Police bomb squads need a light tracked bomb disposal robot with an arm and a gripper. It goes up to a suspect object in an officer's place, looks at it, lifts it away or aims a disruptor at it. The buyer is a police equipment service that supplies regional squads and looks after the robots in its own workshop, so ordinary tools and replaceable parts matter more than a polished look.

Two officers lift the robot out of a van. It drives through shops, trains and homes, over kerbs and up loading ramps, in rain if need be. The operator is out of sight, and must see the way ahead, the whole scene and the object in the grip. Objects lie on the floor, on seats and on shelves. Nothing may drop or roll away if power fails.

The robot must work with the squads' 2.4 GHz digital control console and their 24 V chargers. It carries their recoilless water disruptor, which has a two-pole firing lead. Firing must take a key at the robot and a command from the operator.

| Need | Target or limit |
|---|---|
| Volume | 60 a year |
| Cost of parts, making and assembly | €20,000 at most |
| Payload at full reach, level ground | 8 kg |
| Reach of the grip ahead of the tracks | at least 950 mm |
| Working height | floor to 1.2 m |
| Width of object gripped | up to 140 mm |
| Speed on the level | at least 2 km/h |
| Obstacles, arm drawn in | 100 mm kerb, 1 in 4 ramp |
| Width, ready to drive | 520 mm at most |
| Length, arm raised | 1,150 mm at most |
| Mass | 65 kg at most |
| Running time | 2 h at a mean of 100 W, from 24 V |
| Weather | steady rain |
| Emergency stop | one IEC 60947 button; ends motion and firing without software |

# The design

**What the load asks**

The hardest case is 8 kg (78.5 N) on the stretched arm. The arm's own masses are estimated at 3 kg for the upper arm, 2.5 kg for the forearm, and 4.5 kg for wrist and claw. The whole robot is budgeted at 62 kg, ballast included.

**1. A long, flat footprint against tipping**

Four lower wheels a side, 220 mm apart, put 660 mm of track on the floor. Only the front wheel is raised. From there the track slopes down, starting 137 mm above the floor, so a 100 mm kerb meets the sloping run. Raising the stern as well would shorten the footprint.

The load hangs 1.25 m ahead of the first lower axle: 78.5 × 1.25 = 98 N m. The robot's centre must therefore lie 98/608 = 0.16 m behind that axle. The batteries sit amidships and the track motors astern. That alone leaves the loaded centre only 20 mm behind the axle, so two steel weights of 3 kg each sit at the stern, 713 mm behind it: (64 × 20 + 6 × 713)/70 = 79 mm. They are screwed to the sides of the connector box, above the tail arms, and end 4 mm short of the stop button's head, so that a flat hand can strike it. The officers carry them too, and the balance at the handles must be tried. By these estimates, raising the arm shifts the centre back 70/608 = 0.115 m, to 0.1 m behind the handles, so for a carry with the arm raised they must move aft.

A longer base would help, but turning on the spot gets harder. Loaded, with a friction of 0.8, each track needs 0.8 × 687 × 0.66/4/0.37 × 0.0454 = 11.1 N m. Using up the length limit adds 130 mm and raises this to 13.3 N m, above the 12 that the drive gives continuously. I keep 660 mm and rely on the ballast, as the tipping margin is small. The friction is a guess, so repeated turns on carpet with the load must still show that the track motors cope.

**2. Drives above a low axle**

The drive axle is only 8 mm above the hull's floor, so a motor in line with it has no room. A right-angle gearmotor sits higher, and a 14:21 chain turns the wheel at 130 rpm: 2π × 0.0454 × 130/60 = 0.62 m/s, or 2.2 km/h. Spring-applied brakes must hold it on a ramp; the maker has to confirm 3.3 × 14/21 = 2.2 N m at each gearbox. Slots in the hull wall tension the chain, and a jack screw moves the front wheel through 20 mm for the track.

**3. Reach that draws in**

Links of 390 and 463 mm with the claw reach only 0.81 m ahead of the tracks. A fixed longer forearm would always stick out, so the forearm telescopes by 250 mm and reaches 1.06 m.

**4. Joints that hold without power**

Shoulder and elbow use self-locking 5,500 N linear actuators. A rod pinned straight to the arm would lose most of its lever over the shoulder's 135°. The actuator therefore lies on the deck and turns a crank shaft, from which two push links lift the arm. The lever stays at 40 mm or more.

At the elbow, a rack on a 30 mm pinion radius has the same lever through 170°. The rack pulls along the top of the arm, and two 7075 rails below it take the counterforce.

| Axis | Needs | Has |
|---|---|---|
| Track | 11.1 N m | 12 N m |
| Shoulder | 109 + 70 for the arm = 179 N m | 5,500 N × 40 mm, less a tenth: about 195 N m |
| Elbow | 78 + 37 = 115 N m | 5,500 N × 30 mm, less 12% = 145 N m |
| Extension | about 485 N at the worst slope, mostly guide friction | 520 N |
| Wrist | 78.5 × 0.283 + 3 = 25 N m | 2 N m × 40 × 0.45 = 36 N m |
| Roll, load 40 mm off axis | 3.1 N m | 1.5 × 40/17, less losses = 3.3 N m |
| Grip, friction 0.5 | 78 N a pad | about 200 N, jaws nearly closed |

The telescope's bearing points are 68 mm apart when it is out. The 30 × 2 mm inner tube then carries 64 N m, under 40 MPa even across its pin holes; tripled at their edges, that stays below the 170 MPa yield of 6063-T6. The roll bearings, 28 mm apart, see about 640 N from the payload.

**5. One turning unit, used twice**

Claw roll and camera pan share a housing, hollow spindle, gears, braked motor and slip ring. At 120 units a year this saves a second set of drawings, fixtures and spares. The wrist's pitch has a worm, which holds by itself.

The jaws open to 160 mm on a motor-driven screw. Their round rubber pads swivel to lie flat on the object.

**6. Three views**

A zoom camera with a lamp stands on a mast at the rear, where it sees arm and surroundings. A wide-angle camera watches the way ahead, and a third camera the grip.

**7. Power and stop**

Two 12 V, 12 Ah lead-acid blocks hold 288 Wh nominal, but give only about 0.7 × 288 = 202 Wh when emptied in two hours, against the 200 Wh needed. Lithium would be lighter, but costs more, and weight amidships steadies the robot. The battery bay is shut off from motors and switches and has its own vents.

The stop button cuts the feed of the motor relay, brakes, motor bridges and firing supply, with no processor between. The firing output stays shorted until the key is turned and the operator arms it.

**8. Shapes for sixty a year**

The cost limit rules out moulds and castings; patterns for the wrist cases would still leave all the bores to machine.

- Hull: laser-cut 5052 sheet, folded and welded. The walls overhang the belly by 4 mm, so the sealing weld lies outside and the inner corner stays free for axle screws.
- Arm base, wrist and claw cases: milled 6061. Pockets have corner radii for the cutter.
- Rails, cranks and side plates: flat profiles, laser-cut; the pin holes are bored afterwards.
- Stern weights: milled from 60 × 50 mm steel bar, drilled and painted.
- Telescope: stock 6063 tube running on acetal.
- Idle wheels: turned acetal on stainless axles.
- Rack, pinions and gears: cut from 42CrMo4 and hardened.
- Two covers: printed PA12.
- Bought: belts, chain, motors, actuators, worm set, bearings, cameras, radio and connectors.

**9. Wires through moving joints**

The arm's harness has four plugs at the step behind the deck. It loops at shoulder and elbow, and makes a U in a covered duct beside the telescope. From there the leads of roll and jaws pass through the hollow wrist shaft. One slip ring carries the jaws' wires past the roll, another the camera head's past the pan.

**Assembly**

1. Weld the hull, with the deck's backing beam inside; coat it.
2. Screw in cross members, axles and spacers while the hull is empty.
3. Fit the connector box, stern weights, arm base, shoulder actuator and upper arm.
4. Fit wheels, track motors, chains, tracks and side plates.
5. Fit boards and batteries; close the hatches.
6. Fit forearm, wrist and claw. Most dowel holes are reamed through both pieces, which stay a pair.
7. Close the lid, with the mast's foot and the rack's posts on it, then add mast, rack frame and aerial.

**Service**

- Batteries are charged in place. Worn ones both leave by the right hatch, as the shoulder motor lies over the left.
- The chain is oiled through a window in the side plate, and the extension screw greased through a covered port.
- Two bolts and a plug free the mast.

**Check against the brief**

| Target | Verdict |
|---|---|
| 60 a year | not shown: no piece made in the shop needs a mould or a casting pattern, but the hours per robot aren't worked out |
| Cost | not costed; quotes and hours must be summed before release; served by lead-acid batteries, the shared turning unit and no moulds |
| 8 kg at full reach | to be tested: the track, shoulder, extension and roll drives have less than a tenth to spare on estimated loads, and even with the ballast the loaded centre of mass is estimated only 79 mm behind the first axle |
| Reach | met, 1.05 m with the front wheels fully out |
| Height | met, floor to 210 + 390 + 713 = 1,313 mm with the claw level |
| Object width | met, 160 mm |
| Speed | met, 2.2 km/h |
| Kerb and ramp | to be tested for grip; the ramp takes 3.3 of 12 N m a track |
| Width | met, 464 mm over the handle hinges |
| Length | met, 1,017 mm with the front wheels fully out |
| Mass | to be tested on the scales; the budget is 62 kg |
| Running time | to be tested; about 202 Wh leaves nothing for cold or age, so larger blocks are needed |
| Rain | to be tested; the elbow's pinion case isn't sealed |
| Stop | to be tested; the button itself feeds relay, brakes and firing supply, and must be ordered to IEC 60947-5-5 |
| Power failure | to be tested; only friction holds the telescope, whose motor needs a brake if it creeps |
| Console, charger, disruptor | not shown; the buyer must give the radio protocol, the charger's plug and the disruptor's mass and fixing |
| Firing | to be tested; it takes the key and the operator's command |

Weak spots that stay open:

- With 8 kg stretched out, the robot may only creep on level ground; braking can lift the stern. The controller must therefore cap the track speed at 0.1 m/s while the telescope is out; this isn't in the model yet. Even a dead stop from there can raise the centre of mass by only 0.1²/(2 × 9.81) m = 0.5 mm, and tipping takes 79²/(2 × 1,200) = 2.6 mm, were the centre as high as 1.2 m. Stops with a dummy load must still confirm the value before release.
- The 5,500 N actuators are small for their force and need a supplier's confirmation.
- Folding the arm low over the deck needs the mast off. With it on, only a software limit could keep them apart; a shoulder switch that cuts the drive must be added.
- The hull's chain lobes hang 18 mm above the floor at the stern, and act as skids.
- The disruptor's socket is held only by its lead; it needs a clip.

design.py (build123d, millimetres) builds the pieces and their assembly, and ends with product, the parts list, where each made piece names the folder of its shop programs. Its other words: bodies: what moves as one, the first standing still; joins: how the copies of a body hold; joints: a tree, each at 0 in the pose drawn; stops: copies that meet at the end of a range; loops: pins that close a linkage; couples: gears, screws, belts and cables; cables: drawn only; order: each copy with the way it comes from, and how far; show: about six seconds of the product at work; yearly: how many are made in a year; spec: the ratings, loads, sizes and flows of such a product; drives: what moves each axis; tools: tool points with their payload; harnesses: wires and cables with their ends, holds and runs, cut to length; tolerances: datums, sizes and fits that matter, by piece. Part 1 of 6:

FILE: design.py
"""Tracked bomb disposal robot with a telescoping arm and a camera mast. The front is -x, the left side -y."""
import math
from contextlib import contextmanager

from build123d import *


# Running gear. Points are (x, z); names in _Y are distances from the middle plane.
SIDES = {"left": -1, "right": 1}
AXLE_Z, WHEEL_PITCH, WHEEL_R = 61, 220, 44
ROAD_AXLES = [((k - 1.5) * WHEEL_PITCH, AXLE_Z) for k in range(3)]
DRIVE_AXLE = (1.5 * WHEEL_PITCH, AXLE_Z)
IDLER_AXLE = (-450, 180)
TRACK_Y, TRACK_W, BELT_T = 155, 60, 5
CLEATS, CLEAT_H = 40, 12
LUG_H, LUG_W, GROOVE_W, RING_TEETH = 8, 16, 18, 12  # drive lugs inside the belt
WHEEL_W, DRUM_W, CAP_T = 62, (TRACK_W - GROOVE_W) / 2, 3
CAP_SCREWS, DRUM_SCREWS = [(-16, 0), (16, 0)], [(-24, 0), (24, 0)]
WHEEL_BEARING_Y, HUB_BEARING_Y = (157, 203), (151, 205)
HUB_BARREL_D, HUB_SPIGOT_D = 38, 36
MOTOR_AXLE, MOTOR_SLOT = (215, 112), 3
CHAIN_PITCH, CHAIN_LINKS, MOTOR_TEETH, HUB_TEETH = 9.525, 44, 14, 21  # ISO 606 chain 06B
SPROCKET_Y, SPROCKET_T, SPROCKET_HUB = 143.5, 5, 7
PLATE_Y, PLATE_T, COVER_T = 212, 4, 2
PLATE_OUTLINE = [(-340, 50), (330, 50), (330, 102), (-440, 219), (-462, 150)]
SPACERS, OIL_WINDOW = [(-253, 97), (2, 121), (254, 100)], (213, 80)
COVER_OUTLINE = [(-374, 116), (-190, 123), (-186, 177), (-372, 205)]
COVER_SCREWS = [(-364, 126), (-200, 132), (-198, 160), (-363, 186)]
TOP_RUN = math.degrees(math.atan2(DRIVE_AXLE[1] - IDLER_AXLE[1], DRIVE_AXLE[0] - IDLER_AXLE[0]))
GUIDE_L, GUIDE_SIZE, GUIDE_MIDDLE, GUIDE_SCREWS = 380, 15, 430, (-128, 32, 160)
HANDLE_AT, HANDLE_W, HANDLE_DROP, HANDLE_D, HANDLE_BEND, HANDLE_END = (-62, 163), 105, 45, 8, 12, 39
HANDLE_OFF, HINGE_X, HINGE_W, HINGE_DOWEL, HINGE_SCREW = 9, 30, 20, -15, -25  # the hinge stands off the plate, so 50 is left for the hand
HANDLE_PIN_X = HINGE_X - HINGE_W / 2 - 2
CARRIER_T, CARRIER_SCREWS, AXLE_SPIGOT_D = 12, [(-24, 42), (24, 42)], 18
IDLER_TRAVEL, IDLER_SCREWS, IDLER_CARRIER_L = 20, [(0, 0), (58, -8)], 70
JACK_AT, JACK_SCREWS, JACK_T, JACK_L = (-352, 168), [(0, -13), (0, 13)], 16, 65
AXLE_FLANGE_D, AXLE_FLANGE_T = 44, 5.5
GUARD_SCREWS = [(200, 154), (310, 154)]
CHAIN_CASE_T, CHAIN_CASE_WALL, CHAIN_COVER_T = 18, 5, 1
CHAIN_COVER_SCREWS, CHAIN_CASE_SCREW = [(178.5, 104), (256.5, 141), (280, 34.5)], (375, AXLE_Z)  # clear of the track

# Hull
WALL_Y, WALL_T, SKIN_T, DECK_T = 130, 5, 3, 5
OUTSIDE_Y = WALL_Y + WALL_T
BELLY_Z, DECK_Z, RIM_Z = 50, 161, 187
FLOOR_Z = BELLY_Z + SKIN_T
BULKHEAD_X, STEP_X, RIM_END_X, STERN_X = -75, 160, 336, 360
BELLY_LINE = [(-458, 163), (-345, BELLY_Z), (STERN_X, BELLY_Z), (STERN_X, 164), (338.2, 185.8)]
BEND_R = 4
WALL_OUTLINE = [(-347, 46), (364, 46), (364, 165), (342, RIM_Z), (STEP_X, RIM_Z), (STEP_X, DECK_Z), (BULKHEAD_X, DECK_Z),
                (-460, 208), (-480, 196), (-480, 179)]
OPENING_X, OPENING = 250.5, (151, 236)
LID_T, GASKET_T, FOAM_T = 4, 2, 3  # the gaskets are closed-cell EPDM, squeezed to the height of their spacer rings
SPACER_RINGS = {4: (4.3, 7), 5: (5.3, 9)}
LID_SCREWS = [(x, y) for x in (169, 332) for y in (-120, -45, 45, 120)] + [(OPENING_X, -125), (OPENING_X, 125)]
BATTERY, BATTERY_X, BATTERY_Y = (151, 98, 95), 19.5, 73  # 12 V 12 Ah block
CRADLE_GAP = 3
VENTS, VENT_D, BAY_DRAINS = {"left": (45, 82), "right": (-40, 138)}, 25, (-50, 135)  # of the battery bay: air in low, gas out high
BATTERY_TAB_X, BATTERY_TAB_Y, BATTERY_TAB_Z = 56, 30, 98.5
HATCH, HATCH_OPENING = (183, 120), (155, 103)
HATCH_SCREWS, HATCH_T, DECK_NUT_D = [(x, y) for x in (-84.5, 84.5) for y in (-45, 45)], 5, 6
MEMBER, MEMBER_X, MEMBER_Z, MEMBER_SCREWS, MEMBER_BOLT = (40, 20), (-243, -168), 67, (-11, 11), 9
BEAM, BEAM_SCREWS = (30, 20), (-8, 8)
BEAM_AT = (135, DECK_Z - DECK_T - BEAM[1] / 2)
GLAND_Z, SHOULDER_GLAND_Y, CAMERA_GLAND_Y, BREATHER_Y = 173, -66, -112, 108
BATTERY_GLANDS = [(-70, 66), (70, 66)]
# The arm's plugs in the step plate: y, thread and poles
ARM_PLUGS = {"firing": (22, 8, 3), "power": (41, 12, 4), "wrist": (62, 12, 8), "signal": (83, 12, 17)}
SOCKET_OUT, SOCKET_IN, PLUG_L = 13, 7, 33
BOX_AT, BOX, BOX_WALL = 109, (136, 106, 28), 4  # connector box on the stern: height of its middle; wide, high, deep
BOX_SCREWS = [(y, z) for y in (-61, 61) for z in (-27, 35)]
BOX_WINDOW, BOX_WINDOW_UP = (104, 72), 4
BOX_GLANDS, BOX_GLAND_OUT = (-25, 35), 14
STOP_AT, SWITCH_AT, KEY_AT, CHARGE_AT, SMALL_PANEL_D = (-31, -4), (30, -8), (4, 22), (1, -17), 16
TAIL_Z, TAIL_X, TAIL_T, TAIL_SCREWS, ROLLER_W = 66, 483, 6, (7, 21), 10
WEIGHT, WEIGHT_AT, WEIGHT_SCREWS, WEIGHT_GRIP = (44, 152, 58), (21, 47), (-61, -11), 28  # ballast; its middle from the connector box's back and middle
DRIVE_CAMERA_AT, CAMERA_STAY_SCREWS = (-232, 229), [(-244, 165), (-220, 165)]
CLAW_CAMERA, DRIVE_CAMERA, CAMERA_SCREWS = (52, 42), (40, 28), (-14, -2)

# Electrics in the hull
POWER_AT, POWER_BOARD = 250, (146, 90)
POWER_SCREWS = [(x, y) for x in (-69, 10, 69) for y in (-41, 41)]
TRAY_X, TRAY_Z, TRAY, TRAY_T = 250, 126, (146, 116), 2
PILLARS = [(x, y) for x in (-45, 45) for y in (-52, 52)]
CONTROL_BOARD, BOARD_T, STANDOFF_H = (140, 104), 1.6, 10
DUAL_AT, DUAL_CHIP, GAP_PAD_T, GAP_PAD_SQUEEZE = (-26, -14), (11, 15.9, 3.5), 2, 0.6  # the bridge of shoulder and elbow
CONTROL_SCREWS = [(x, y) for x in (-66, 0, 66) for y in (-48, 48)] + [(DUAL_AT[0], DUAL_AT[1] - 18)]
CONTROL_Z = TRAY_Z + TRAY_T + STANDOFF_H + BOARD_T
HEAT_POST_AT, HEAT_POST_Z = (TRAY_X + DUAL_AT[0], DUAL_AT[1]), CONTROL_Z + DUAL_CHIP[2] + GAP_PAD_T - GAP_PAD_SQUEEZE
HEAT_POST, HEAT_SHOE, HEAT_SHOE_FLOOR, HEAT_PIN_DROP = (14, 26), (21, 39), 4, 15  # diameter and length
HEAT_SPRING, HEAT_SPRING_FREE = (12, 1.1), 25.5  # outside and wire
HEAT_SPRING_L = RIM_Z + GASKET_T - HEAT_POST[1] - HEAT_POST_Z - HEAT_SHOE_FLOOR
FIRING_X, FIRING_BOARD = 263, (110, 54)
RADIO, RADIO_AT, SHELF_Z = (90, 54, 22), (232, 87), 154
RADIO_SCREWS, SHELF_SCREWS = [(-35, 0), (35, 0)], [(x, 19) for x in (-30, 30)]
FLOOR_TIES = [(255, 64), (322, 56)]
FUSE_Z, FUSE_SCREWS = 100, [(-12, 0), (12, 0)]

# Arm. A link's own x runs outward along it, y is up and z is the hinge axis.
SHOULDER, UPPER_L, UPPER_RISE = (-195, 210), 390, 32
FORE_L, FORE_RISE, CLAW_RISE = 463, -15, -11
RAIL_Y, RAIL_T, RAIL_H = 58, 10, 30
BUSH_FLANGE, SIDE_PLAY, CLIP_PLAY = 1, 0.3, 0.6
CHEEK_Y, CHEEK_T = RAIL_Y + RAIL_T + BUSH_FLANGE + SIDE_PLAY, 10
BASE_X, BASE_Z, BASE_T, BASE_BOLT_Y = (-245, -95), MEMBER_Z + MEMBER[1] / 2, 12, 40
BASE_SCREWS, BASE_BOLT_X = (-236, -190, -135, -106), (MEMBER_X[0] + MEMBER_BOLT, MEMBER_X[1] - MEMBER_BOLT)
PIVOT_D, PIN_D, PIN_GRIP, BUSH_D, LINK_BUSH_D = 12, 10, 24, 16, 13
CRANK_AXLE, CRANK_L, LEVER_L, LEVER_ANGLE = (-145, 130), 227, 74, 37
CRANK_Y, CRANK_T, CRANK_SQUARE, JOURNAL_D, CRANK_BUSH_D, CRANK_SHAFT_D = 88, 10, 22, 27, 31, 30
PUSH_PIN, PUSH_L, PUSH_Y, PUSH_T = (225, -8), 135, 74, 8
ACTUATOR_FOOT, ACTUATOR_MOTOR, GEARBOX_SPAN, EYE_T = (110, 191), (25, -25), (14, 40), 8
SHOULDER_BARREL, ELBOW_BARREL = (30, 182), (33.6, 162)  # diameter, and its end from the rear eye
CLIP_REACH, CLIP_T, TOOL_LEAD_IN = 10, 1.5, 8
CHEEK_TOP, CHEEK_SCREW_X = 233, -134
CHEEK_WINDOWS = [[(-224, 106), (-178, 106), (-180, 150), (-203, 186)], [(-172, 172), (-112, 221), (-172, 221)], [(-160, 162), (-109, 154), (-109, 204)]]
STAY_OUTLINE = [(-108, 200), (-80, 200), (-72, 193), (-48, 193), (-53, 224), (-43, 246), (-51, 250), (-65, 221), (-108, 221)]
STAY_SCREWS, STAY_CLIP, STAY_T = [(-102, 205.5), (-102, 215.5)], (-58, 201), 5
FOOT_SCREWS, FOOT_T, FORK_SLOT = (-7, 7), 16, 22
FOOT_SPIGOT_D = 16
ELBOW_EYE, ELBOW_ACTUATOR_L, RACK_Y = 68, 220, 39
RACK_MODULE, ELBOW_TEETH, RACK_W, RACK_BACK = 2, 30, 20, 10
ELBOW_PITCH_R = RACK_MODULE * ELBOW_TEETH / 2
RACK_MESH = UPPER_L - ELBOW_EYE - ELBOW_ACTUATOR_L + ELBOW_PITCH_R * math.radians((90 + UPPER_RISE - FORE_RISE) % (360 / ELBOW_TEETH))
RACK_GAPS = [RACK_MESH + k * math.pi * RACK_MODULE for k in range(-12, 6)]
ANCHOR_SCREWS, RAIL_END_R = (-42, -22), 18
ARM_TUBE_D, ARM_TUBE_WALL = 36, 1
DISC_AT, DISC_R, DISC_T, PINION_ROOM_R, PINION_ROOF_END = (-3, 4), 44, 7, 33, 17
PINION_CASE_BACK, PINION_CASE_W, PINION_CASE_SPIGOT, PINION_CASE_SCREWS = -62, 31.5, 6, [(-52, -6), (-52, 6)]
PINION_GUARD_Y, PINION_GUARD_SCREWS = -13, [(-31.5, -22), (30, -20)]
SHOE_X, SHOE_H, SHOE_R, SHOE_FLAT = -3, 3, 6, 20
SADDLE_X, SADDLE_T, SADDLE_SCREWS = 196, 12, (-7, 7)
ELBOW_R, ELBOW_CHEEK_T, ELBOW_SPIGOT_D = 42, 6, 20
HOOP_LINES = {"left": [(6, 73), (-24, 106), (-76, 126), (-82, 88), (-41, 52)], "right": [(-14, 73), (-38, 80), (-66, 102), (-72, 88), (-41, 57)]}
HOOP_SCREWS, HOOP_W, HOOP_T = {side: [line[0], line[-1]] for side, line in HOOP_LINES.items()}, 7, 4
TUBE_UP, OUTER_TUBE, INNER_TUBE, TUBE_WALL, STROKE = 45, 40, 30, 2, 250
OUTER_SPAN, INNER_SPAN = (-32, 408), (88, 413)
BLOCK_X, BLOCK_L, THRUST_L, RETAINER_T, PISTON_L = 32, 34, 12, 3, 15
BLOCK_SCREWS = [(BLOCK_X + x, y) for x in (8, 24) for y in (-12, 12)]
TUBE_DOWELS, ELBOW_DOWEL_D = [(BLOCK_X + 16, 0), (-16, -12), (-16, 12)], 6
EXTENSION_SCREWS, LEAD_HOLE_X, LEAD_HOLE_D = [(0, -13), (0, 13)], -16, 8
MOTOR_CAN_D, EXTENSION_MOTOR_L, PITCH_MOTOR_L, JAW_MOTOR_L = 26, 89, 85, 76  # with their gearheads
TUBE_DRAINS, DRAIN_D = (-24, 71, 380), 3.5
PISTON_PINS, PLUG_PINS, NUT_LOCK_X = [(102, -9.5), (102, 9.5)], [(384, 0), (403, 0)], 80
MOUTH_BUSH_L, MOUTH_FLANGE, WIPER_T, COLLAR, COLLAR_T, COLLAR_LIP = 20, 1.6, 1, (48.6, 46), 12, 2
PORT_X, PORT_COVER, PORT_SCREWS = 226, (54, 28), [(-14, 0), (14, 0)]
HOME_X, REED, MAGNET = 290, (28, 12, 6), (6, 4)
PEG_X = OUTER_SPAN[1] - COLLAR_T / 2
STOP_PINS = [(OUTER_SPAN[1] - MOUTH_BUSH_L - STROKE - 2.5, y) for y in (-9.5, 9.5)]  # they meet the mouth bush at full stroke
MOUNT_X, MOUNT_L, MOUNT_W = 162, 34, 58
RECOIL_PINS, RECOIL_PIN_D = [(-8.5, 6), (8.5, 6)], 8
DUCT_LINE, DUCT_WALL, DUCT_H = [(24, -28), (24, -70), (44, -90), (180, -90)], 7, 12  # from the mount's middle
DUCT_SCREWS = [DUCT_LINE[0], DUCT_LINE[2], (112, DUCT_LINE[2][1]), DUCT_LINE[3]]
MOUNT_SCREWS = [(x, y) for x in (-10, 10) for y in (-24.5, 24.5)]
COUPLING_L, COUPLING_SCREW, COUPLING_PIN, SHAFT_FLAT, BROACH_PLAY, BROACH_RELIEF_D = 19, 4.5, 14, 2.5, 0.02, 6.5

# Wrist, about the pitch axis
WORM_UP, WORM_Y, WORM_RATIO = 39, 46, 40
FORK_BACK, FORK_FRONT, FORK_R, FORK_TOP = INNER_SPAN[1] - FORE_L, 45, 41, 65
FORK_NEAR, FORK_FAR, WRIST_CHEEK_T, GEAR_CASE_T = 49, 31, 10, 28
FORK_SCREWS, CABLE_POST, CABLE_POST_L = [(-42, 26), (-42, 52)], (-39.5, 13), 15
CASE_DOWELS, CASE_DOWEL_IN = [(-42, 33.5), (-42, 59.5)], 5
WHEEL_ROOM_R, WHEEL_ROOM_H, MESH_WINDOW = 33, 19.5, 40
WRIST_CHEEK_SCREW, WRIST_CHEEK_SLOT = (-4, 24), (-21, 53)
CLAW_PLUGS_AT, CLAW_CASE_BACK = (18, 34), 8
CASE_SCREWS = [(-26, -26), (26, -26), (37, 12), (34, 59)]
WORM_BEARING_X, WORM_CAP_SCREWS, PITCH_EARS, POT_EARS = (-28, 21), (-16, 16), (-21, 21), (-20, 20)
WRIST_SHAFT_D, WRIST_SQUARE, WRIST_SHAFT_Y, KEY_Y, KEY_L = 20, 16, 17, 44.5, 12

# Turning unit of claw roll and camera pan: z along its axis from the back of the head, y toward its motor. Inside
HEAD, HEAD_OFFSET, FLANGE_Z, FLANGE_D, MOTOR_PLATE_T = (58, 78, 54), 9, 62, 50, 3
HEAD_SCREWS = [(x, y) for x in (-19, 19) for y in (-24, 42)]
HEAD_BEARING_Z, GEAR_Z, GEAR_TEETH, PINION_TEETH = (14, 42), 6, 40, 17
GEAR_CENTRES = (GEAR_TEETH + PINION_TEETH) / 2
TURN_MOTOR_SCREWS, SLIP_RING_SCREWS = [(-11, GEAR_CENTRES), (11, GEAR_CENTRES)], [(-10, 0), (10, 0)]
GEAR_W, PINION_W, PINION_HUB, BACKLASH = 7, 7.5, 5.5, 0.08
PINION_BUSH, HEAD_DOWELS = (10, 12, 20), [(-24, 24), (24, 24)]  # bore, outside, length
TURN_MOTOR_L, TURN_BRAKE, SPINDLE_BORE = 55, (22, 12), 25
GEAR_SEAT_Z = HEAD_BEARING_Z[0] - 0.1  # the gear is clamped to the spindle's shoulder, not to the bearing

# Claw: x along it from the wrist, y across the jaws
ROLL_X, PALM_L, PALM_SIZE, WING_T = 38, 50, 38, 26
PALM_X = ROLL_X + FLANGE_Z
JAW_PIVOT, JAW_KNUCKLE, JAW_LINK_L, NUT_PIN_Y = (152, 36), (58, -4), 50, 11
JAW_GAP, JAW_T, JAW_LINK_T, NUT_T, JAW_PIN_D = WING_T + 0.4, 5, 4, 16, 8
TIP_AT, TIP_D, TIP_T, TIP_BACK, TIP_SWIVEL, PAD_T = (131, 2), 60, 4, 9, (-24, 10), 3
JAW_TRAVEL, NUT_L = (-4.6, 25), 14
PRONG_W, NUT_GROOVE, GUIDE_PLAY, JAW_BUFFER = 8, 1.7, 0.1, (9, 20, 8)  # the buffer's bore, outside and length
BRIDGE_T, BRIDGE_SCREWS = 6, [(-15, 0), (15, 0)]
NUT_X = JAW_PIVOT[0] + JAW_KNUCKLE[0] - math.sqrt(JAW_LINK_L ** 2 - (JAW_PIVOT[1] + JAW_KNUCKLE[1] - NUT_PIN_Y) ** 2)
JAW_MOTOR_X, JAW_STOP_X = PALM_X + PALM_L - 4, NUT_X + NUT_L / 2 + JAW_TRAVEL[1]
PRONG_END = JAW_STOP_X + JAW_BUFFER[2] - PALM_X
JAW_MOTOR_SCREWS = [(0, -8.5), (0, 8.5)]
CLAW_CAMERA_X, PERCH_SCREWS = 98, [(49, -10), (49, 10)]
PERCH_T = 4
PARCEL, PARCEL_AT, PARCEL_ANGLE = (102, 72, 44.6), (288, 17), 63
METER, METER_OUT, METER_FACE, BUMPER_T = (110, 54, 32), 16, (78, 44), 51

# Mast: x forward, y up along it from the lid
LID_Z = RIM_Z + GASKET_T + LID_T
MAST_X, MAST_Y, MAST_LEAN, POST_Y, POST_D = 190, 6, 10, 14, 20
POST_BOLTS, POST_TOP, MAST_FOOT_SCREWS = (16, 29), 85, [(0, -12), (0, 12)]
PAN_CASE_L, PAN_UP, SOCKET_Y = 100, 172, -14
YOKE_UP = PAN_UP + FLANGE_Z
YOKE_Y, YOKE_T, YOKE_R, TILT_AT = 44, 4, 5, (9, 86)
YOKE_BACK, YOKE_NOTCH, YOKE_FRONT = -21, 3, 40
NEAR_YOKE_ARM = [(YOKE_FRONT, 86), (26, 98), (-9, 98), (-9, 23), (YOKE_BACK, 13)]
FAR_YOKE_ARM = [(YOKE_FRONT, 88), (22, 100), (0, 100), (-35, 80), (-38, 24), (-27, 12), (-18, 12), (-14, 17), (YOKE_NOTCH, 17)]
YOKE_WINDOW, YOKE_WINDOW_AT = (40, 18), (-2, 33)
TILT_SCREWS = [(x, y) for x in (-9, 9) for y in (9, -24)]
TILT_RANGE, TILT_STOP_R = 90, 15
TILT_COVER_R, TILT_COVER_CROWN, TILT_COVER_FOOT, TILT_COVER_H = 20, 9, -75, 31
TILT_COVER_SCREWS, YOKE_WIRE_HOLES, YOKE_TIE_X = [(0, 21.5), (-11, -67)], {-1: (30, 20), 1: (21, 20)}, 30
TILT_COVER_BOSSES = [(0, 24.5), (-14, -70)]
HOUSING_X, HOUSING_UP, HOUSING_Y, HOUSING_WALL, HOUSING_R = (-52, 34), (-40, 12), 36, 4, 10
HOOD_SCREWS = [(x, y) for x in (HOUSING_X[0] + 6, HOUSING_X[1] - 6) for y in (-30, 30)]
ZOOM_X, ZOOM_SCREWS, LAMP_SCREWS, LENS_UP = -5, (-15, 15), (-12, 12), -18
LAMP_D, LAMP_UP, LAMP_DOME_X, LAMP_SOCKET_DROP = 38, 38, -22, 42
RACK_X, RACK_POST_Y, RACK_POST_D, RACK_H, RACK_T = (222, 312), 100, 10, 200, 6
BAR_Z, ANTENNA_X, ANTENNA_L, BUFFER_Z = 283, 253, 400, 318

CLEAR = {3: 3.4, 4: 4.5, 5: 5.5, 6: 6.6, 8: 9}
PITCH = {3: 0.5, 4: 0.7, 5: 0.8, 6: 1, 8: 1.25}
PRESS, PIN_PRESS, BUSH_PRESS, PRESS_IN_PLASTIC, SLIP = 0.01, 0.02, 0.05, 0.09, 0.02
GRINDING_STOCK, PIN_STOCK = 0.3, 0.2
# Bore, outside, width and the inner ring's outside
BEARINGS = {"6001": (12, 28, 8, 17.1), "6901": (12, 24, 6, 15.8), "6002": (15, 32, 9, 20.4), "7198": (8, 19, 6, 11.5),
            "708": (8, 22, 7, 12.5), "6804": (20, 32, 7, 23.8), "6806": (30, 42, 7, 35.4)}
# DIN 6799, by shaft: groove, outside, thickness
CLIPS = {6: (5, 11, 0.7), 10: (8, 16, 1), 12: (9, 18.5, 1.1)}
X, Y, Z = Vector(1, 0, 0), Vector(0, 1, 0), Vector(0, 0, 1)
STANDING = (Align.CENTER, Align.CENTER, Align.MIN)


def polar(r, angle, about=(0, 0)):
    return (about[0] + r * math.cos(math.radians(angle)), about[1] + r * math.sin(math.radians(angle)))


def bolt_circle(d, count, start=0):
    return [polar(d / 2, start + 360 * k / count) for k in range(count)]


def shifted(points, by):
    return [(x + by[0], y + by[1]) for x, y in points]


def heading(a, b):
    return math.degrees(math.atan2(b[1] - a[1], b[0] - a[0]))


def knee(a, first, b, second):
    """Where a link of the first length from a meets one of the second length from b, right of the line a to b."""
    span = math.dist(a, b)
    return polar(first, heading(a, b) - math.degrees(math.acos((first ** 2 + span ** 2 - second ** 2) / (2 * first * span))), a)


def stations(wheels, count):
    """Joints of a belt or chain that runs anticlockwise round wheels (centre, pitch radius, teeth): point, outward angle, wheel."""
    pairs = list(zip(wheels, wheels[1:] + wheels[:1]))
    leaves = [heading(a[0], b[0]) - math.degrees(math.acos((a[1] - b[1]) / math.dist(a[0], b[0]))) for a, b in pairs]
    runs = [(polar(a[1], out, a[0]), polar(b[1], out, b[0])) for (a, b), out in zip(pairs, leaves)]
    wraps = [(leaves[k] - leaves[k - 1]) % 360 * wheel[2] / 360 for k, wheel in enumerate(wheels)]
    pitch = sum(math.dist(*run) for run in runs) / (count - sum(wraps))
    found, at = [], 0.5
    for k, (centre, r, teeth) in enumerate(wheels):
        while at < wraps[k]:
            out = leaves[k - 1] + 360 * at / teeth
            found.append((polar(r, out, centre), out, k))
            at += 1
        at -= wraps[k]
        while at * pitch < math.dist(*runs[k]):
            found.append((polar(at * pitch, leaves[k] + 90, runs[k][0]), leaves[k], None))
            at += 1
        at -= math.dist(*runs[k]) / pitch
    return found[:count]


def chain_radius(teeth):
    return CHAIN_PITCH / 2 / math.sin(math.pi / teeth)


SPROCKET_SCREWS, ELBOW_SCREWS = bolt_circle(45, 4, 45), bolt_circle(32, 6)
FLANGE_SCREWS, GEAR_SCREWS = bolt_circle(40, 4, 45), bolt_circle(22, 4, 45)
MOTOR_SCREWS, ELBOW_DOWELS, SOCKET_SCREWS = bolt_circle(64, 4, 45), bolt_circle(32, 3, 30), bolt_circle(28, 4, 45)
AXLE_SCREWS = bolt_circle(34, 4)[:3]  # none below the floor, where the hull's seam runs
TRACK_CORNERS = [DRIVE_AXLE, IDLER_AXLE, ROAD_AXLES[0]]
CORD_R = sum(math.dist(TRACK_CORNERS[k], TRACK_CORNERS[k - 1]) for k in range(3)) / (2 * math.pi * (2 * CLEATS / RING_TEETH - 1))
LUGS = stations([(corner, CORD_R, RING_TEETH) for corner in TRACK_CORNERS], 2 * CLEATS)
ROLLERS = stations([(DRIVE_AXLE, chain_radius(HUB_TEETH), HUB_TEETH), (MOTOR_AXLE, chain_radius(MOTOR_TEETH), MOTOR_TEETH)], CHAIN_LINKS)
GUIDE_AT = polar(WHEEL_R - 1 - GUIDE_SIZE / 2, TOP_RUN + 90, polar(GUIDE_MIDDLE, TOP_RUN, IDLER_AXLE))
GUIDE_SCREW_DROP = 2

PUSH_TOP = polar(PUSH_PIN[1], 90 - UPPER_RISE, polar(PUSH_PIN[0], 180 - UPPER_RISE, SHOULDER))
PUSH_FOOT = knee(PUSH_TOP, PUSH_L, CRANK_AXLE, CRANK_L)
CRANK_RISE = 180 - heading(CRANK_AXLE, PUSH_FOOT)
LEVER_TIP = polar(LEVER_L, 180 - CRANK_RISE - LEVER_ANGLE, CRANK_AXLE)

LAMP_SOCKET_WAY = (-X).rotate(Axis.Y, -LAMP_SOCKET_DROP)
LAMP_SOCKET = Vector(LAMP_DOME_X, 0, LAMP_UP) + LAMP_SOCKET_WAY * (LAMP_D / 2 + 1)


# ---------------------------------------------------------------- Features that many pieces share

def rod(d, length, start=(0, 0, 0), way=Z, mode=Mode.ADD):
    add(Solid.make_cylinder(d / 2, length, Plane(start, z_dir=way)), mode=mode)


def holes(mouths, d, depth, way=Z, lead_in=0):
    """Holes from their mouths along way; a mouth given as (x, y) lies on z = 0."""
    planes = [Plane(Vector(mouth), z_dir=way) for mouth in mouths]
    add([Solid.make_cylinder(d / 2, depth, plane) for plane in planes], mode=Mode.SUBTRACT)
    if lead_in:
        add([Solid.make_cone(d / 2 + lead_in, d / 2, lead_in, plane) for plane in planes], mode=Mode.SUBTRACT)


def dowel_holes(mouths, d, depth, way=Z):
    """Blind reamed holes, with the drill's point."""
    holes(mouths, d, depth, way)
    add([Solid.make_cone(d / 2, 0, 0.3 * d, Plane(Vector(mouth) + way * depth, z_dir=way)) for mouth in mouths], mode=Mode.SUBTRACT)


def block(xs, ys, zs, mode=Mode.ADD):
    with Locations((xs[0], ys[0], zs[0])):
        Box(xs[1] - xs[0], ys[1] - ys[0], zs[1] - zs[0], align=Align.MIN, mode=mode)


def outline(points, radius=0):
    with BuildSketch() as sketch:
        area = sum(a[0] * b[1] - a[1] * b[0] for a, b in zip(points, [*points[1:], points[0]]))
        Polygon(*(points if area > 0 else points[::-1]), align=None)
        if radius:
            fillet(sketch.vertices(), radius)
    return sketch.sketch


def panel(size, radius, at=(0, 0)):
    with BuildSketch() as sketch:
        with Locations(at):
            RectangleRounded(size[0], size[1], radius)
    return sketch.sketch


def slots(middles, travel, width, angle=0):
    with BuildSketch() as sketch:
        with Locations(*middles):
            SlotCenterToCenter(travel, width, rotation=angle)
    return sketch.sketch


def wrapped(*discs):
    """The outline of a taut string round discs (centre, radius), listed anticlockwise."""
    pairs = list(zip(discs, discs[1:] + discs[:1]))
    outs = [heading(a, b) - math.degrees(math.acos((r - s) / math.dist(a, b))) for (a, r), (b, s) in pairs]
    with BuildSketch() as sketch:
        with BuildLine():
            for k, ((a, r), (b, s)) in enumerate(pairs):
                CenterArc(a, r, outs[k - 1], (outs[k] - outs[k - 1]) % 360)
                Line(polar(r, outs[k], a), polar(s, outs[k], b))
        make_face()
    return sketch.sketch


def stepped(outside, inside=(), start=0, edge=0.5):
    """Half section of a turned piece along z, from steps (diameter, z of its end), with lead-in chamfers at both ends."""
    def side(steps, sign):
        points, z = [], start
        for d, end in steps:
            points += [(d / 2, z), (d / 2, end)]
            z = end
        (r0, z0), (r1, z1) = points[0], points[-1]
        first = [(r0 - sign * edge, z0), (r0, z0 + edge)] if r0 and edge else [points[0]]
        last = [(r1, z1 - edge), (r1 - sign * edge, z1)] if r1 and edge else [points[-1]]
        return first + points[1:-1] + last
    return Plane.XZ * outline(side(outside, 1) + side(inside or [(0, outside[-1][1])], -1)[::-1])


def folded(line, thickness, radius):
    """Section of a sheet whose outside follows line, bending to the left."""
    ways = [heading(a, b) for a, b in zip(line, line[1:])]
    turns = [(before, (after - before) % 360) for before, after in zip([ways[0], *ways], [*ways, ways[-1]])]
    inner = [polar(thickness / math.cos(math.radians(turn / 2)), way + 90 + turn / 2, p) for p, (way, turn) in zip(line, turns)]
    with BuildSketch() as sketch:
        add(outline(line + inner[::-1]))
        for corners, r in ((inner[1:-1], radius), (line[1:-1], radius + thickness)):
            fillet([v for v in sketch.vertices() if any(math.dist((v.X, v.Y), c) < 0.01 for c in corners)], r)
    return sketch.sketch


def involute_teeth(module, teeth, blank):
    """Spur gear of 20 degrees, with a tooth on +x; blank: before the teeth are cut."""
    pitch_r, step = module * teeth / 2, 360 / teeth
    base, root, tip = pitch_r * math.cos(math.radians(20)), pitch_r - 1.25 * module, pitch_r + module
    if blank:
        return Face(Wire.make_circle(tip))

    def unrolled(r):
        angle = math.acos(min(base / r, 1))
        return math.tan(angle) - angle

    def flank(r, s):
        return polar(r, s * math.degrees((math.pi * module / 2 - BACKLASH) / (2 * pitch_r) + unrolled(pitch_r) - unrolled(r)))

    radii = [base + (tip - base) * (k / 4) ** 1.5 for k in range(5)]
    with BuildLine() as tooth:
        for s in (-1, 1):
            Line(flank(root, s), flank(base, s))
            Spline(*[flank(r, s) for r in radii])
        RadiusArc(flank(tip, 1), flank(tip, -1), tip)
        RadiusArc(polar(root, step + heading((0, 0), flank(root, -1))), flank(root, 1), root)
    return Face(Wire([Rot(0, 0, k * step) * edge for k in range(teeth) for edge in tooth.edges()]))


def chain_teeth(teeth):
    """Sprocket for 6.35 rollers, with a seat on +x."""
    r = chain_radius(teeth)
    with BuildSketch() as sketch:
        Circle(r + 2.2)
        gap = wrapped(((0, 0), 3.3), ((5, 0), 5.2))
        with PolarLocations(r, teeth):
            add(gap, mode=Mode.SUBTRACT)
    return sketch.sketch


def hexagon(across_flats):
    with BuildSketch() as sketch:
        RegularPolygon(across_flats / 2, 6, major_radius=False)
    return sketch.sketch


def flats(across, d):
    """What is milled off a round end of diameter d to leave a square."""
    with BuildSketch() as sketch:
        Rectangle(d + 2, d + 2)
        Rectangle(across, across, mode=Mode.SUBTRACT)
    return sketch.sketch


def level(z):
    return Plane.XY.offset(z)


# ---------------------------------------------------------------- Hull

def chain_room(wall_t=0):
    """Round the chain wheel and the heads of the motor's screws."""
    return wrapped((DRIVE_AXLE, 38 + wall_t), *[(screw, 7 + wall_t) for screw in shifted(MOTOR_SCREWS[:3], MOTOR_AXLE)])


def chain_case_outline():
    with BuildSketch() as sketch:
        add(chain_room(CHAIN_CASE_WALL))
        with Locations(*CHAIN_COVER_SCREWS, CHAIN_CASE_SCREW):
            Circle(5.5)
    return sketch.sketch


def wall():
    """The idler's slots tension the track, the motor's slots the chain. The lobe at the stern backs the chain case as a skid."""
    extrude(outline(WALL_OUTLINE, 2.5), WALL_T)
    extrude(chain_case_outline(), WALL_T)
    holes([*ROAD_AXLES, DRIVE_AXLE, *SPACERS], CLEAR[8], WALL_T)
    holes([screw for axle in ROAD_AXLES for screw in shifted(CARRIER_SCREWS, axle)] + shifted(AXLE_SCREWS, DRIVE_AXLE), CLEAR[6], WALL_T)
    extrude(slots(shifted(IDLER_SCREWS, IDLER_AXLE), IDLER_TRAVEL, CLEAR[8]), WALL_T, mode=Mode.SUBTRACT)
    for points, d in (([MOTOR_AXLE], 30.5), (shifted(MOTOR_SCREWS, MOTOR_AXLE), CLEAR[5])):
        extrude(slots(points, MOTOR_SLOT, d, heading(MOTOR_AXLE, DRIVE_AXLE)), WALL_T, mode=Mode.SUBTRACT)
    holes([(x + dx, MEMBER_Z) for x in MEMBER_X for dx in MEMBER_SCREWS], CLEAR[8], WALL_T)
    holes([(BEAM_AT[0] + dx, BEAM_AT[1]) for dx in BEAM_SCREWS], CLEAR[6], WALL_T)
    holes(shifted(JACK_SCREWS, JACK_AT), CLEAR[6], WALL_T)
    holes(GUARD_SCREWS + CHAIN_COVER_SCREWS, 4, WALL_T)
    holes([CHAIN_CASE_SCREW], CLEAR[4], WALL_T)


def make_left_wall():
    with BuildPart() as part:
        wall()
        holes(CAMERA_STAY_SCREWS, 4, WALL_T)
        holes([VENTS["left"]], VENT_D, WALL_T)  # M25 x 1.5
        holes(shifted(SHELF_SCREWS, (FIRING_X, SHELF_Z)), CLEAR[3], WALL_T)
    return part.part


def make_right_wall():
    with BuildPart() as part:
        wall()
        holes([VENTS["right"]], VENT_D, WALL_T)  # M25 x 1.5
        holes(shifted(SHELF_SCREWS, (RADIO_AT[0], SHELF_Z)), CLEAR[3], WALL_T)
    return part.part


def make_belly():
    with BuildPart() as part:
        extrude(Plane.XZ * folded(BELLY_LINE, SKIN_T, BEND_R), WALL_Y, both=True)
        extrude(Plane.YZ.offset(STERN_X) * panel(BOX_WINDOW, 8, (0, BOX_AT + BOX_WINDOW_UP)), -SKIN_T, mode=Mode.SUBTRACT)
        holes([(STERN_X, y, BOX_AT + z) for y, z in BOX_SCREWS], CLEAR[5], SKIN_T, -X)
        holes([(x + TRAY_X, y, BELLY_Z) for x, y in PILLARS], CLEAR[4], SKIN_T)
        holes([(x, 0, BELLY_Z) for x in BAY_DRAINS], 5, SKIN_T)
        holes([(x + POWER_AT, y, BELLY_Z) for x, y in POWER_SCREWS], CLEAR[3], SKIN_T)
        holes([(-300, y, BELLY_Z) for y in (-100, 100)], 10, SKIN_T)  # drains of the open bay
    return part.part


def make_bulkhead():
    with BuildPart() as part:
        block((-WALL_Y, WALL_Y), (FLOOR_Z, DECK_Z - DECK_T), (0, SKIN_T))
    return part.part


def make_deck():
    with BuildPart() as part:
        block((BULKHEAD_X, STEP_X), (-WALL_Y, WALL_Y), (0, DECK_T))
        for s in SIDES.values():
            extrude(panel(HATCH_OPENING, 3, (BATTERY_X, s * BATTERY_Y)), DECK_T, mode=Mode.SUBTRACT)
            holes(shifted(HATCH_SCREWS, (BATTERY_X, s * BATTERY_Y)), DECK_NUT_D, DECK_T)
        holes([(BEAM_AT[0] + x, 0) for x in FOOT_SCREWS], CLEAR[6], DECK_T)
        holes([(ACTUATOR_FOOT[0], 0, DECK_T)], FOOT_SPIGOT_D, DECK_T, -Z, 0.5)
    return part.part


def make_step_plate():
    """It goes on down to the floor, and shuts the batteries' gas off from the motors and switchgear"""
    with BuildPart() as part:
        block((-WALL_Y, WALL_Y), (FLOOR_Z, RIM_Z), (0, DECK_T))
        for y, thread, _ in ARM_PLUGS.values():
            holes([(y, GLAND_Z)], thread, DECK_T)  # M8 x 1 and M12 x 1.5
        holes([(y, GLAND_Z) for y in (SHOULDER_GLAND_Y, CAMERA_GLAND_Y, BREATHER_Y)] + BATTERY_GLANDS, 12, DECK_T)  # gland threads M12 x 1.5
        holes([(y, FUSE_Z + z) for z, y in FUSE_SCREWS], CLEAR[4], DECK_T)
    return part.part


def make_rim():
    with BuildPart() as part:
        block((STEP_X + DECK_T, RIM_END_X), (-WALL_Y, WALL_Y), (0, DECK_T))
        extrude(panel(OPENING, 6, (OPENING_X, 0)), DECK_T, mode=Mode.SUBTRACT)
        holes(LID_SCREWS, 4, DECK_T)
    return part.part


def lid_outline():
    return panel((2 * (OPENING_X - STEP_X) - 2, 2 * OUTSIDE_Y), 5, (OPENING_X, 0))


def make_lid():
    with BuildPart() as part:
        extrude(lid_outline(), LID_T)
        holes(LID_SCREWS, CLEAR[4], LID_T)
        holes([(x, s * RACK_POST_Y) for x in RACK_X for s in (-1, 1)] + shifted(MAST_FOOT_SCREWS, (MAST_X, MAST_Y + POST_Y)), CLEAR[5], LID_T)
        holes([HEAT_POST_AT], CLEAR[5], LID_T)
    return part.part


def gasket(outside, opening, screws, thread):
    extrude(outside, FOAM_T)
    extrude(opening, FOAM_T, mode=Mode.SUBTRACT)
    holes(screws, SPACER_RINGS[thread][1], FOAM_T)


def make_lid_gasket():
    with BuildPart() as part:
        gasket(lid_outline(), panel(OPENING, 6, (OPENING_X, 0)), LID_SCREWS, 4)
    return part.part


def make_hatch():
    with BuildPart() as part:
        extrude(panel(HATCH, 6), HATCH_T)
        holes(HATCH_SCREWS, CLEAR[4], HATCH_T)
    return part.part


def make_hatch_gasket():
    with BuildPart() as part:
        gasket(panel(HATCH, 6), panel(HATCH_OPENING, 3), HATCH_SCREWS, 4)
    return part.part


def make_battery_pad():
    """Foam under the hatch that presses the battery down on each side of its strap"""
    with BuildPart() as part:
        extrude(panel((30, 70), 5), 20)
    return part.part


def make_battery_cradle():
    """Frame on the floor; the left battery slides across it and comes out by the right hatch"""
    with BuildPart() as part:
        extrude(panel((BATTERY[0] + 16, 2 * WALL_Y), 4), DECK_T)
        extrude(panel((BATTERY[0] + 2 * CRADLE_GAP, 2 * (BATTERY_Y + CRADLE_GAP) + BATTERY[1]), 2.5), DECK_T, mode=Mode.SUBTRACT)
    return part.part


def make_cradle_strip():
    """Foam in the cradle that takes up the batteries' tolerance"""
    with BuildPart() as part:
        Box(80, DECK_T, CRADLE_GAP + 1, align=STANDING)
    return part.part


def make_battery_spacer():
    """Foam that is wedged between the batteries"""
    with BuildPart() as part:
        extrude(panel((120, 2 * BATTERY_Y - BATTERY[1] + 4), 5), 20)
    return part.part


def cross_bar(section, end_screws, thread, depth):
    """Bar from wall to wall along y, tapped at both ends."""
    Box(section[0], 2 * WALL_Y, section[1])
    for s in (-1, 1):
        holes([(x, s * WALL_Y, 0) for x in end_screws], thread, depth, -s * Y)


def make_cross_member():
    """The arm base's bolts lie off its middle, toward the other member."""
    with BuildPart() as part:
        cross_bar(MEMBER, MEMBER_SCREWS, 8, 20)
        holes([(MEMBER_BOLT, s * BASE_BOLT_Y, MEMBER[1] / 2) for s in (-1, 1)], 8, MEMBER[1], -Z)
    return part.part


def make_deck_beam():
    with BuildPart() as part:
        cross_bar(BEAM, BEAM_SCREWS, 6, 16)
        holes([(x, 0, BEAM[1] / 2) for x in FOOT_SCREWS], 6, BEAM[1], -Z)
    return part.part


def make_connector_box():
    with BuildPart() as part:
        extrude(panel(BOX, 6), BOX[2])
        extrude(panel((BOX_WINDOW[0], 78), 8, (0, 7)), BOX[2] - BOX_WALL, mode=Mode.SUBTRACT)
        holes(BOX_SCREWS, 5, 14)
        holes([STOP_AT], 22.3, BOX[2])  # IEC 60947 panel hole
        holes([SWITCH_AT], 12.2, BOX[2])
        holes([KEY_AT, CHARGE_AT], SMALL_PANEL_D + 0.2, BOX[2])
        holes([(x, BOX[1] / 2, BOX_GLAND_OUT) for x in BOX_GLANDS], 12, 10, -Y)  # gland threads M12 x 1.5
        for s in (-1, 1):
            holes([(s * BOX[0] / 2, TAIL_Z - BOX_AT, z) for z in TAIL_SCREWS], 6, 14, -s * X)
            holes([(s * BOX[0] / 2, WEIGHT_AT[1] + up, WEIGHT_AT[0]) for up in WEIGHT_SCREWS], 6, 14, -s * X)
    return part.part


def make_box_gasket():
    with BuildPart() as part:
        gasket(panel((BOX[0], BOX[1] - 4), 6), panel(BOX_WINDOW, 8, (0, BOX_WINDOW_UP)), BOX_SCREWS, 5)
    return part.part

def make_tail_arm():
    end = (TAIL_X - STERN_X - GASKET_T, 0)
    with BuildPart() as part:
        extrude(wrapped(((TAIL_SCREWS[0] + 2, 0), 9.5), (end, 9)), TAIL_T)
        holes([(x, 0) for x in TAIL_SCREWS], CLEAR[6], TAIL_T)
        holes([end], 8, TAIL_T)
    return part.part


def make_tail_axle():
    half, end = BOX[0] / 2, BOX[0] / 2 + TAIL_T + ROLLER_W + 0.8
    with BuildPart() as part:
        revolve(stepped([(7.96, -half), (12, half), (7.96, end)], start=-end, edge=0.3))
        for s in (-1, 1):
            holes([(0, 0, s * end)], 5, 13, -s * Z)
    return part.part


def make_tail_roller():
    with BuildPart() as part:
        revolve(stepped([(25, ROLLER_W)], [(8.1, ROLLER_W)]))
    return part.part


def make_stern_weight():
    """3 kg of ballast against tipping under the stretched arm; z = 0 lies on the connector box's side, and y is up."""
    with BuildPart() as part:
        Box(*WEIGHT, align=STANDING)
        chamfer(part.faces().sort_by(Axis.Z)[-1].edges(), 2)
        holes([(0, up) for up in WEIGHT_SCREWS], CLEAR[6], WEIGHT[2])
        holes([(0, up, WEIGHT[2]) for up in WEIGHT_SCREWS], 11, WEIGHT[2] - WEIGHT_GRIP, -Z)
    return part.part


def make_camera_stay():
    top = [(DRIVE_CAMERA_AT[0] - x, DRIVE_CAMERA_AT[1]) for x in CAMERA_SCREWS]
    with BuildPart() as part:
        extrude(wrapped(*[(p, 8) for p in CAMERA_STAY_SCREWS + top]), SKIN_T)
        holes(CAMERA_STAY_SCREWS + top, CLEAR[4], SKIN_T)
    return part.part


def make_tray():
    with BuildPart() as part:
        extrude(panel(TRAY, 5), TRAY_T)
        holes(PILLARS, CLEAR[4], TRAY_T)
        holes(CONTROL_SCREWS, CLEAR[3], TRAY_T)
    return part.part


def tapped_rod(d, length, thread, depth):
    rod(d, length)
    holes([(0, 0, 0)], thread, depth)
    holes([(0, 0, length)], thread, depth, -Z)


def make_tray_pillar():
    with BuildPart() as part:
        tapped_rod(10, TRAY_Z - FLOOR_Z, 4, 12)
    return part.part


def shelf_line():
    return [(-RADIO[1] / 2, -SKIN_T), (WALL_Y - RADIO_AT[1], -SKIN_T), (WALL_Y - RADIO_AT[1], 26)]


def make_radio_shelf():
    with BuildPart() as part:
        extrude(Plane.YZ * folded(shelf_line(), SKIN_T, BEND_R), RADIO[0] / 2, both=True)
        holes(RADIO_SCREWS, CLEAR[3], SKIN_T, -Z)
        holes([(x, WALL_Y - RADIO_AT[1], z) for x, z in SHELF_SCREWS], 3, SKIN_T, -Y)
    return part.part


def make_power_board():
    with BuildPart() as part:
        Box(*POWER_BOARD, BOARD_T, align=STANDING)
        holes(POWER_SCREWS, 3.2, BOARD_T)
    return part.part


def make_control_board():
    with BuildPart() as part:
        Box(*CONTROL_BOARD, BOARD_T, align=STANDING)
        holes(CONTROL_SCREWS, 3.2, BOARD_T)
    return part.part


def make_firing_board():
    with BuildPart() as part:
        Box(*FIRING_BOARD, BOARD_T, align=STANDING)
        holes(RADIO_SCREWS, 3.2, BOARD_T)
    return part.part


def make_heat_post():
    """Hangs from the lid at z = 0, and leads the dual bridge's heat into it: about 6 K a watt with shoe and pad"""
    d, length = HEAT_POST
    with BuildPart() as part:
        revolve(stepped([(d - 0.06, 0)], start=-length))
        holes([(0, 0)], 5, 11, -Z)
        holes([(0, -d / 2, -HEAT_PIN_DROP)], 3 - PIN_PRESS, d, Y)
    return part.part


def make_heat_shoe():
    """Slides on the post in thermal grease. Its cross hole leaves the pin 3.5 each way for the welded hull's tolerance"""
    d, length = HEAT_SHOE
    with BuildPart() as part:
        revolve(stepped([(d, length)]))
        holes([(0, 0, length)], HEAT_POST[0], length - HEAT_SHOE_FLOOR, -Z, 0.5)
        holes([(0, -d / 2, RIM_Z + GASKET_T - HEAT_PIN_DROP - HEAT_POST_Z)], 10, d, Y)
        holes([(0, -d / 2, HEAT_SHOE_FLOOR + 3)], 2, d, Y)  # lets the air out
    return part.part


def make_heat_spring():
    """Presses the shoe on the pad with 25 N, and with 19 to 30 if the lid lies 2.5 off its height"""
    d, wire_d = HEAT_SPRING
    with BuildPart() as part:
        revolve(stepped([(d, HEAT_SPRING_L)], [(d - 2 * wire_d, HEAT_SPRING_L)], edge=0))
    return part.part


# ---------------------------------------------------------------- Running gear

def belt_band(inner, outer):
    with BuildSketch() as sketch:
        add(wrapped(*[(corner, outer) for corner in TRACK_CORNERS]))
        add(wrapped(*[(corner, inner) for corner in TRACK_CORNERS]), mode=Mode.SUBTRACT)
    return sketch.sketch


def make_track():
    """A belt maker builds it round on a drum, over wound cords; here it lies as it runs."""
    inside, back = WHEEL_R - CORD_R, WHEEL_R + BELT_T - CORD_R
    cleat = outline([(back - 2, -11), (back + CLEAT_H, -7.5), (back + CLEAT_H, 7.5), (back - 2, 11)])
    lug = outline([(inside + 1, -5.6), (inside + 1, 5.6), (inside - LUG_H, 3), (inside - LUG_H, -3)])
    places = [Pos(p) * Rot(0, 0, out) for p, out, _ in LUGS]
    with BuildPart() as part:
        with BuildSketch():
            add(belt_band(WHEEL_R, WHEEL_R + BELT_T))
            add([place * cleat for place in places[::2]])
        extrude(amount=TRACK_W / 2, both=True)
        add([Solid.extrude(Pos(0, 0, -LUG_W / 2) * place * lug.face(), Z * LUG_W) for place in places])
    return part.part


def make_idle_wheel():
    inner, outer = WHEEL_BEARING_Y[0] + BEARINGS["6001"][2] - TRACK_Y, WHEEL_BEARING_Y[1] - TRACK_Y
    with BuildPart() as part:
        revolve(stepped([(2 * WHEEL_R, DRUM_W), (2 * (WHEEL_R - LUG_H - 1), DRUM_W + GROOVE_W), (2 * WHEEL_R, WHEEL_W)],
                        [(28 - PRESS_IN_PLASTIC, inner), (21, outer), (24 - PRESS_IN_PLASTIC, WHEEL_W)]))
        holes([(x, y, WHEEL_W) for x, y in CAP_SCREWS], 5, 17, -Z)
    return part.part


def make_hub_cap():
    with BuildPart() as part:
        rod(2 * WHEEL_R, CAP_T)
        holes(CAP_SCREWS, CLEAR[5], CAP_T)
    return part.part


def make_idler_cap():
    with BuildPart() as part:
        rod(108, CAP_T)
        holes(CAP_SCREWS, CLEAR[5], CAP_T)
    return part.part


def make_axle_carrier():
    """Holds a road axle's spigot and spreads its moment over the wall"""
    with BuildPart() as part:
        extrude(wrapped(((0, 0), 15), *[(screw, 9) for screw in CARRIER_SCREWS[::-1]]), CARRIER_T)
        holes([(0, 0, CARRIER_T)], AXLE_SPIGOT_D, CARRIER_T, -Z, 0.5)
        holes(CARRIER_SCREWS, 6, CARRIER_T)
    return part.part


def make_idler_carrier():
    """Slides on the wall with the idler's axle; the jack screw bears on its rear end"""
    with BuildPart() as part:
        extrude(wrapped(((0, 0), 16), ((IDLER_CARRIER_L - 4, -20), 4), ((IDLER_CARRIER_L - 4, 2), 4)), CARRIER_T)
        holes(IDLER_SCREWS[:1], AXLE_SPIGOT_D, CARRIER_T)
        holes(IDLER_SCREWS[1:], 8, CARRIER_T)
    return part.part


def make_stub_axle():
    """z = 0 is the wall; the screw draws the collar onto the carrier."""
    seat, end = WHEEL_BEARING_Y[0] - OUTSIDE_Y, WHEEL_BEARING_Y[1] + BEARINGS["6901"][2] - OUTSIDE_Y
    with BuildPart() as part:
        revolve(stepped([(AXLE_SPIGOT_D - SLIP, CARRIER_T), (27, seat - 4), (16, seat), (12 - SLIP, end)], start=0.5))
        holes([(0, 0, 0.5)], 8, 15)
        holes([(0, 0, end)], 8, 17, -Z)
    return part.part


def make_drive_axle():
    seat, end = HUB_BEARING_Y[0] - OUTSIDE_Y, HUB_BEARING_Y[1] + BEARINGS["6002"][2] - OUTSIDE_Y
    with BuildPart() as part:
        revolve(stepped([(AXLE_FLANGE_D, AXLE_FLANGE_T), (24, seat - 4), (19, seat), (15 - SLIP, end)]))
        holes(AXLE_SCREWS, 6, AXLE_FLANGE_T)
        holes([(0, 0, 0)], 8, 16)
        holes([(0, 0, end)], 8, 17, -Z)
    return part.part


def make_drive_hub():
    """Carries the chain wheel, the inner drum and both bearings; z = 0 at the belt's inner edge."""
    start = SPROCKET_Y - TRACK_Y
    inner, outer = HUB_BEARING_Y[0] + BEARINGS["6002"][2] - TRACK_Y, HUB_BEARING_Y[1] - TRACK_Y
    with BuildPart() as part:
        revolve(stepped([(HUB_SPIGOT_D - 0.05, start + SPROCKET_T), (53, 0), (2 * WHEEL_R, DRUM_W), (HUB_BARREL_D - 0.1, TRACK_W)],
                        [(32 - PRESS, inner), (27, outer), (32 - PRESS, TRACK_W)], start))
        holes([(x, y, start + SPROCKET_T) for x, y in SPROCKET_SCREWS], 4, 12)
        holes([(x, y, DRUM_W) for x, y in DRUM_SCREWS], 6, 17, -Z)
    return part.part


def make_drive_ring():
    with BuildPart() as part:
        with BuildSketch():
            Circle(WHEEL_R)
            with PolarLocations(WHEEL_R - 3, RING_TEETH):
                Circle(6.5, mode=Mode.SUBTRACT)
        extrude(amount=GROOVE_W)
        holes([(0, 0)], HUB_BARREL_D, GROOVE_W)
        holes(DRUM_SCREWS, CLEAR[6], GROOVE_W)
    return part.part


def make_drive_drum():
    width = WHEEL_W + CAP_T - DRUM_W - GROOVE_W
    with BuildPart() as part:
        revolve(stepped([(2 * WHEEL_R, width)], [(HUB_BARREL_D, DRUM_W + 0.5), (22, width)]))
        holes(DRUM_SCREWS, CLEAR[6], width)
    return part.part


def make_chain_wheel():
    with BuildPart() as part:
        extrude(chain_teeth(HUB_TEETH), SPROCKET_T)
        holes([(0, 0)], HUB_SPIGOT_D, SPROCKET_T)
        holes(chain_wheel_screws(), CLEAR[4], SPROCKET_T)
    return part.part


def chain_wheel_screws():
    return [polar(math.hypot(*p), heading((0, 0), p) + LUGS[1][1] - ROLLERS[0][1]) for p in SPROCKET_SCREWS]


def make_side_plate():
    with BuildPart() as part:
        extrude(outline(PLATE_OUTLINE), PLATE_T)
        holes([*ROAD_AXLES, DRIVE_AXLE], 2 * WHEEL_R + 4, PLATE_T)
        extrude(slots([IDLER_AXLE], IDLER_TRAVEL, 2 * WHEEL_R + 4), PLATE_T, mode=Mode.SUBTRACT)
        extrude(panel((25, 35), 3, OIL_WINDOW), PLATE_T, mode=Mode.SUBTRACT)  # for oiling the chain
        extrude(panel((100, 36), 6, (-300, 155)), PLATE_T, mode=Mode.SUBTRACT)  # way to the jack screw
        holes(SPACERS, CLEAR[8], PLATE_T)
        holes(COVER_SCREWS, 4, PLATE_T)
        holes(hinge_points(HINGE_SCREW), CLEAR[6], PLATE_T)
        holes(hinge_points(HINGE_DOWEL), 4.1, PLATE_T)
        holes(guide_screws(), CLEAR[4], PLATE_T)
    return part.part


def hinge_points(up):
    return shifted([(-HINGE_X, up), (HINGE_X, up)], HANDLE_AT)


def guide_screws():
    return [polar(x, TOP_RUN, polar(GUIDE_SCREW_DROP, TOP_RUN - 90, GUIDE_AT)) for x in GUIDE_SCREWS]


def make_side_cover():
    with BuildPart() as part:
        extrude(outline(COVER_OUTLINE, 5), COVER_T)
        holes(COVER_SCREWS, CLEAR[4], COVER_T)
    return part.part


def make_plate_spacer():
    with BuildPart() as part:
        tapped_rod(12, PLATE_Y - OUTSIDE_Y, 8, 18)
    return part.part


def make_track_guide():
    with BuildPart() as part:
        Box(GUIDE_L, GUIDE_SIZE, GUIDE_SIZE, align=STANDING)
        holes([(x, -GUIDE_SCREW_DROP) for x in GUIDE_SCREWS], 4, GUIDE_SIZE)
    return part.part


def make_chain_guard():
    (front, z), (rear, _) = GUARD_SCREWS
    with BuildPart() as part:
        with BuildSketch():
            with BuildLine() as arch:
                SagittaArc((front, z), (rear, z), 9)
            SlotArc(arch.edge(), 14)
        extrude(amount=15)
        holes(GUARD_SCREWS, CLEAR[4], 15)
    return part.part


def make_chain_case():
    """Rim that shuts the chain in between wall and cover"""
    with BuildPart() as part:
        extrude(chain_case_outline(), CHAIN_CASE_T)
        extrude(chain_room(), CHAIN_CASE_T, mode=Mode.SUBTRACT)
        holes(CHAIN_COVER_SCREWS, CLEAR[4], CHAIN_CASE_T)
        holes([CHAIN_CASE_SCREW], 4, CHAIN_CASE_T)
    return part.part


def make_chain_cover():
    """The drive hub closes the rest of the case"""
    with BuildPart() as part:
        extrude(chain_case_outline(), CHAIN_COVER_T)
        extrude(slots(shifted([DRIVE_AXLE], (10, 0)), 20, 2 * WHEEL_R + 2), CHAIN_COVER_T, mode=Mode.SUBTRACT)
        holes(CHAIN_COVER_SCREWS, CLEAR[4], CHAIN_COVER_T)
        holes(SPACERS[-1:], 13, CHAIN_COVER_T)
        holes(shifted([OIL_WINDOW], (0, 10)), 4, CHAIN_COVER_T)  # for the oil can
    return part.part


def make_handle():
    half = HANDLE_W / 2
    with BuildPart() as part:
        with BuildLine() as path:
            FilletPolyline((HANDLE_END - half, 0), (-half, 0), (-half, -HANDLE_DROP), (half, -HANDLE_DROP), (half, 0), (half - HANDLE_END, 0),
                           radius=HANDLE_BEND)
        with BuildSketch(Plane.YZ.offset(HANDLE_END - half)):
            Circle(HANDLE_D / 2)
        sweep(path=path.wire())
        # Cross pins keep the ends in their blocks
        holes([(s * HANDLE_PIN_X, 0, -HANDLE_D / 2) for s in (-1, 1)], 3 - PIN_PRESS, HANDLE_D)
    return part.part
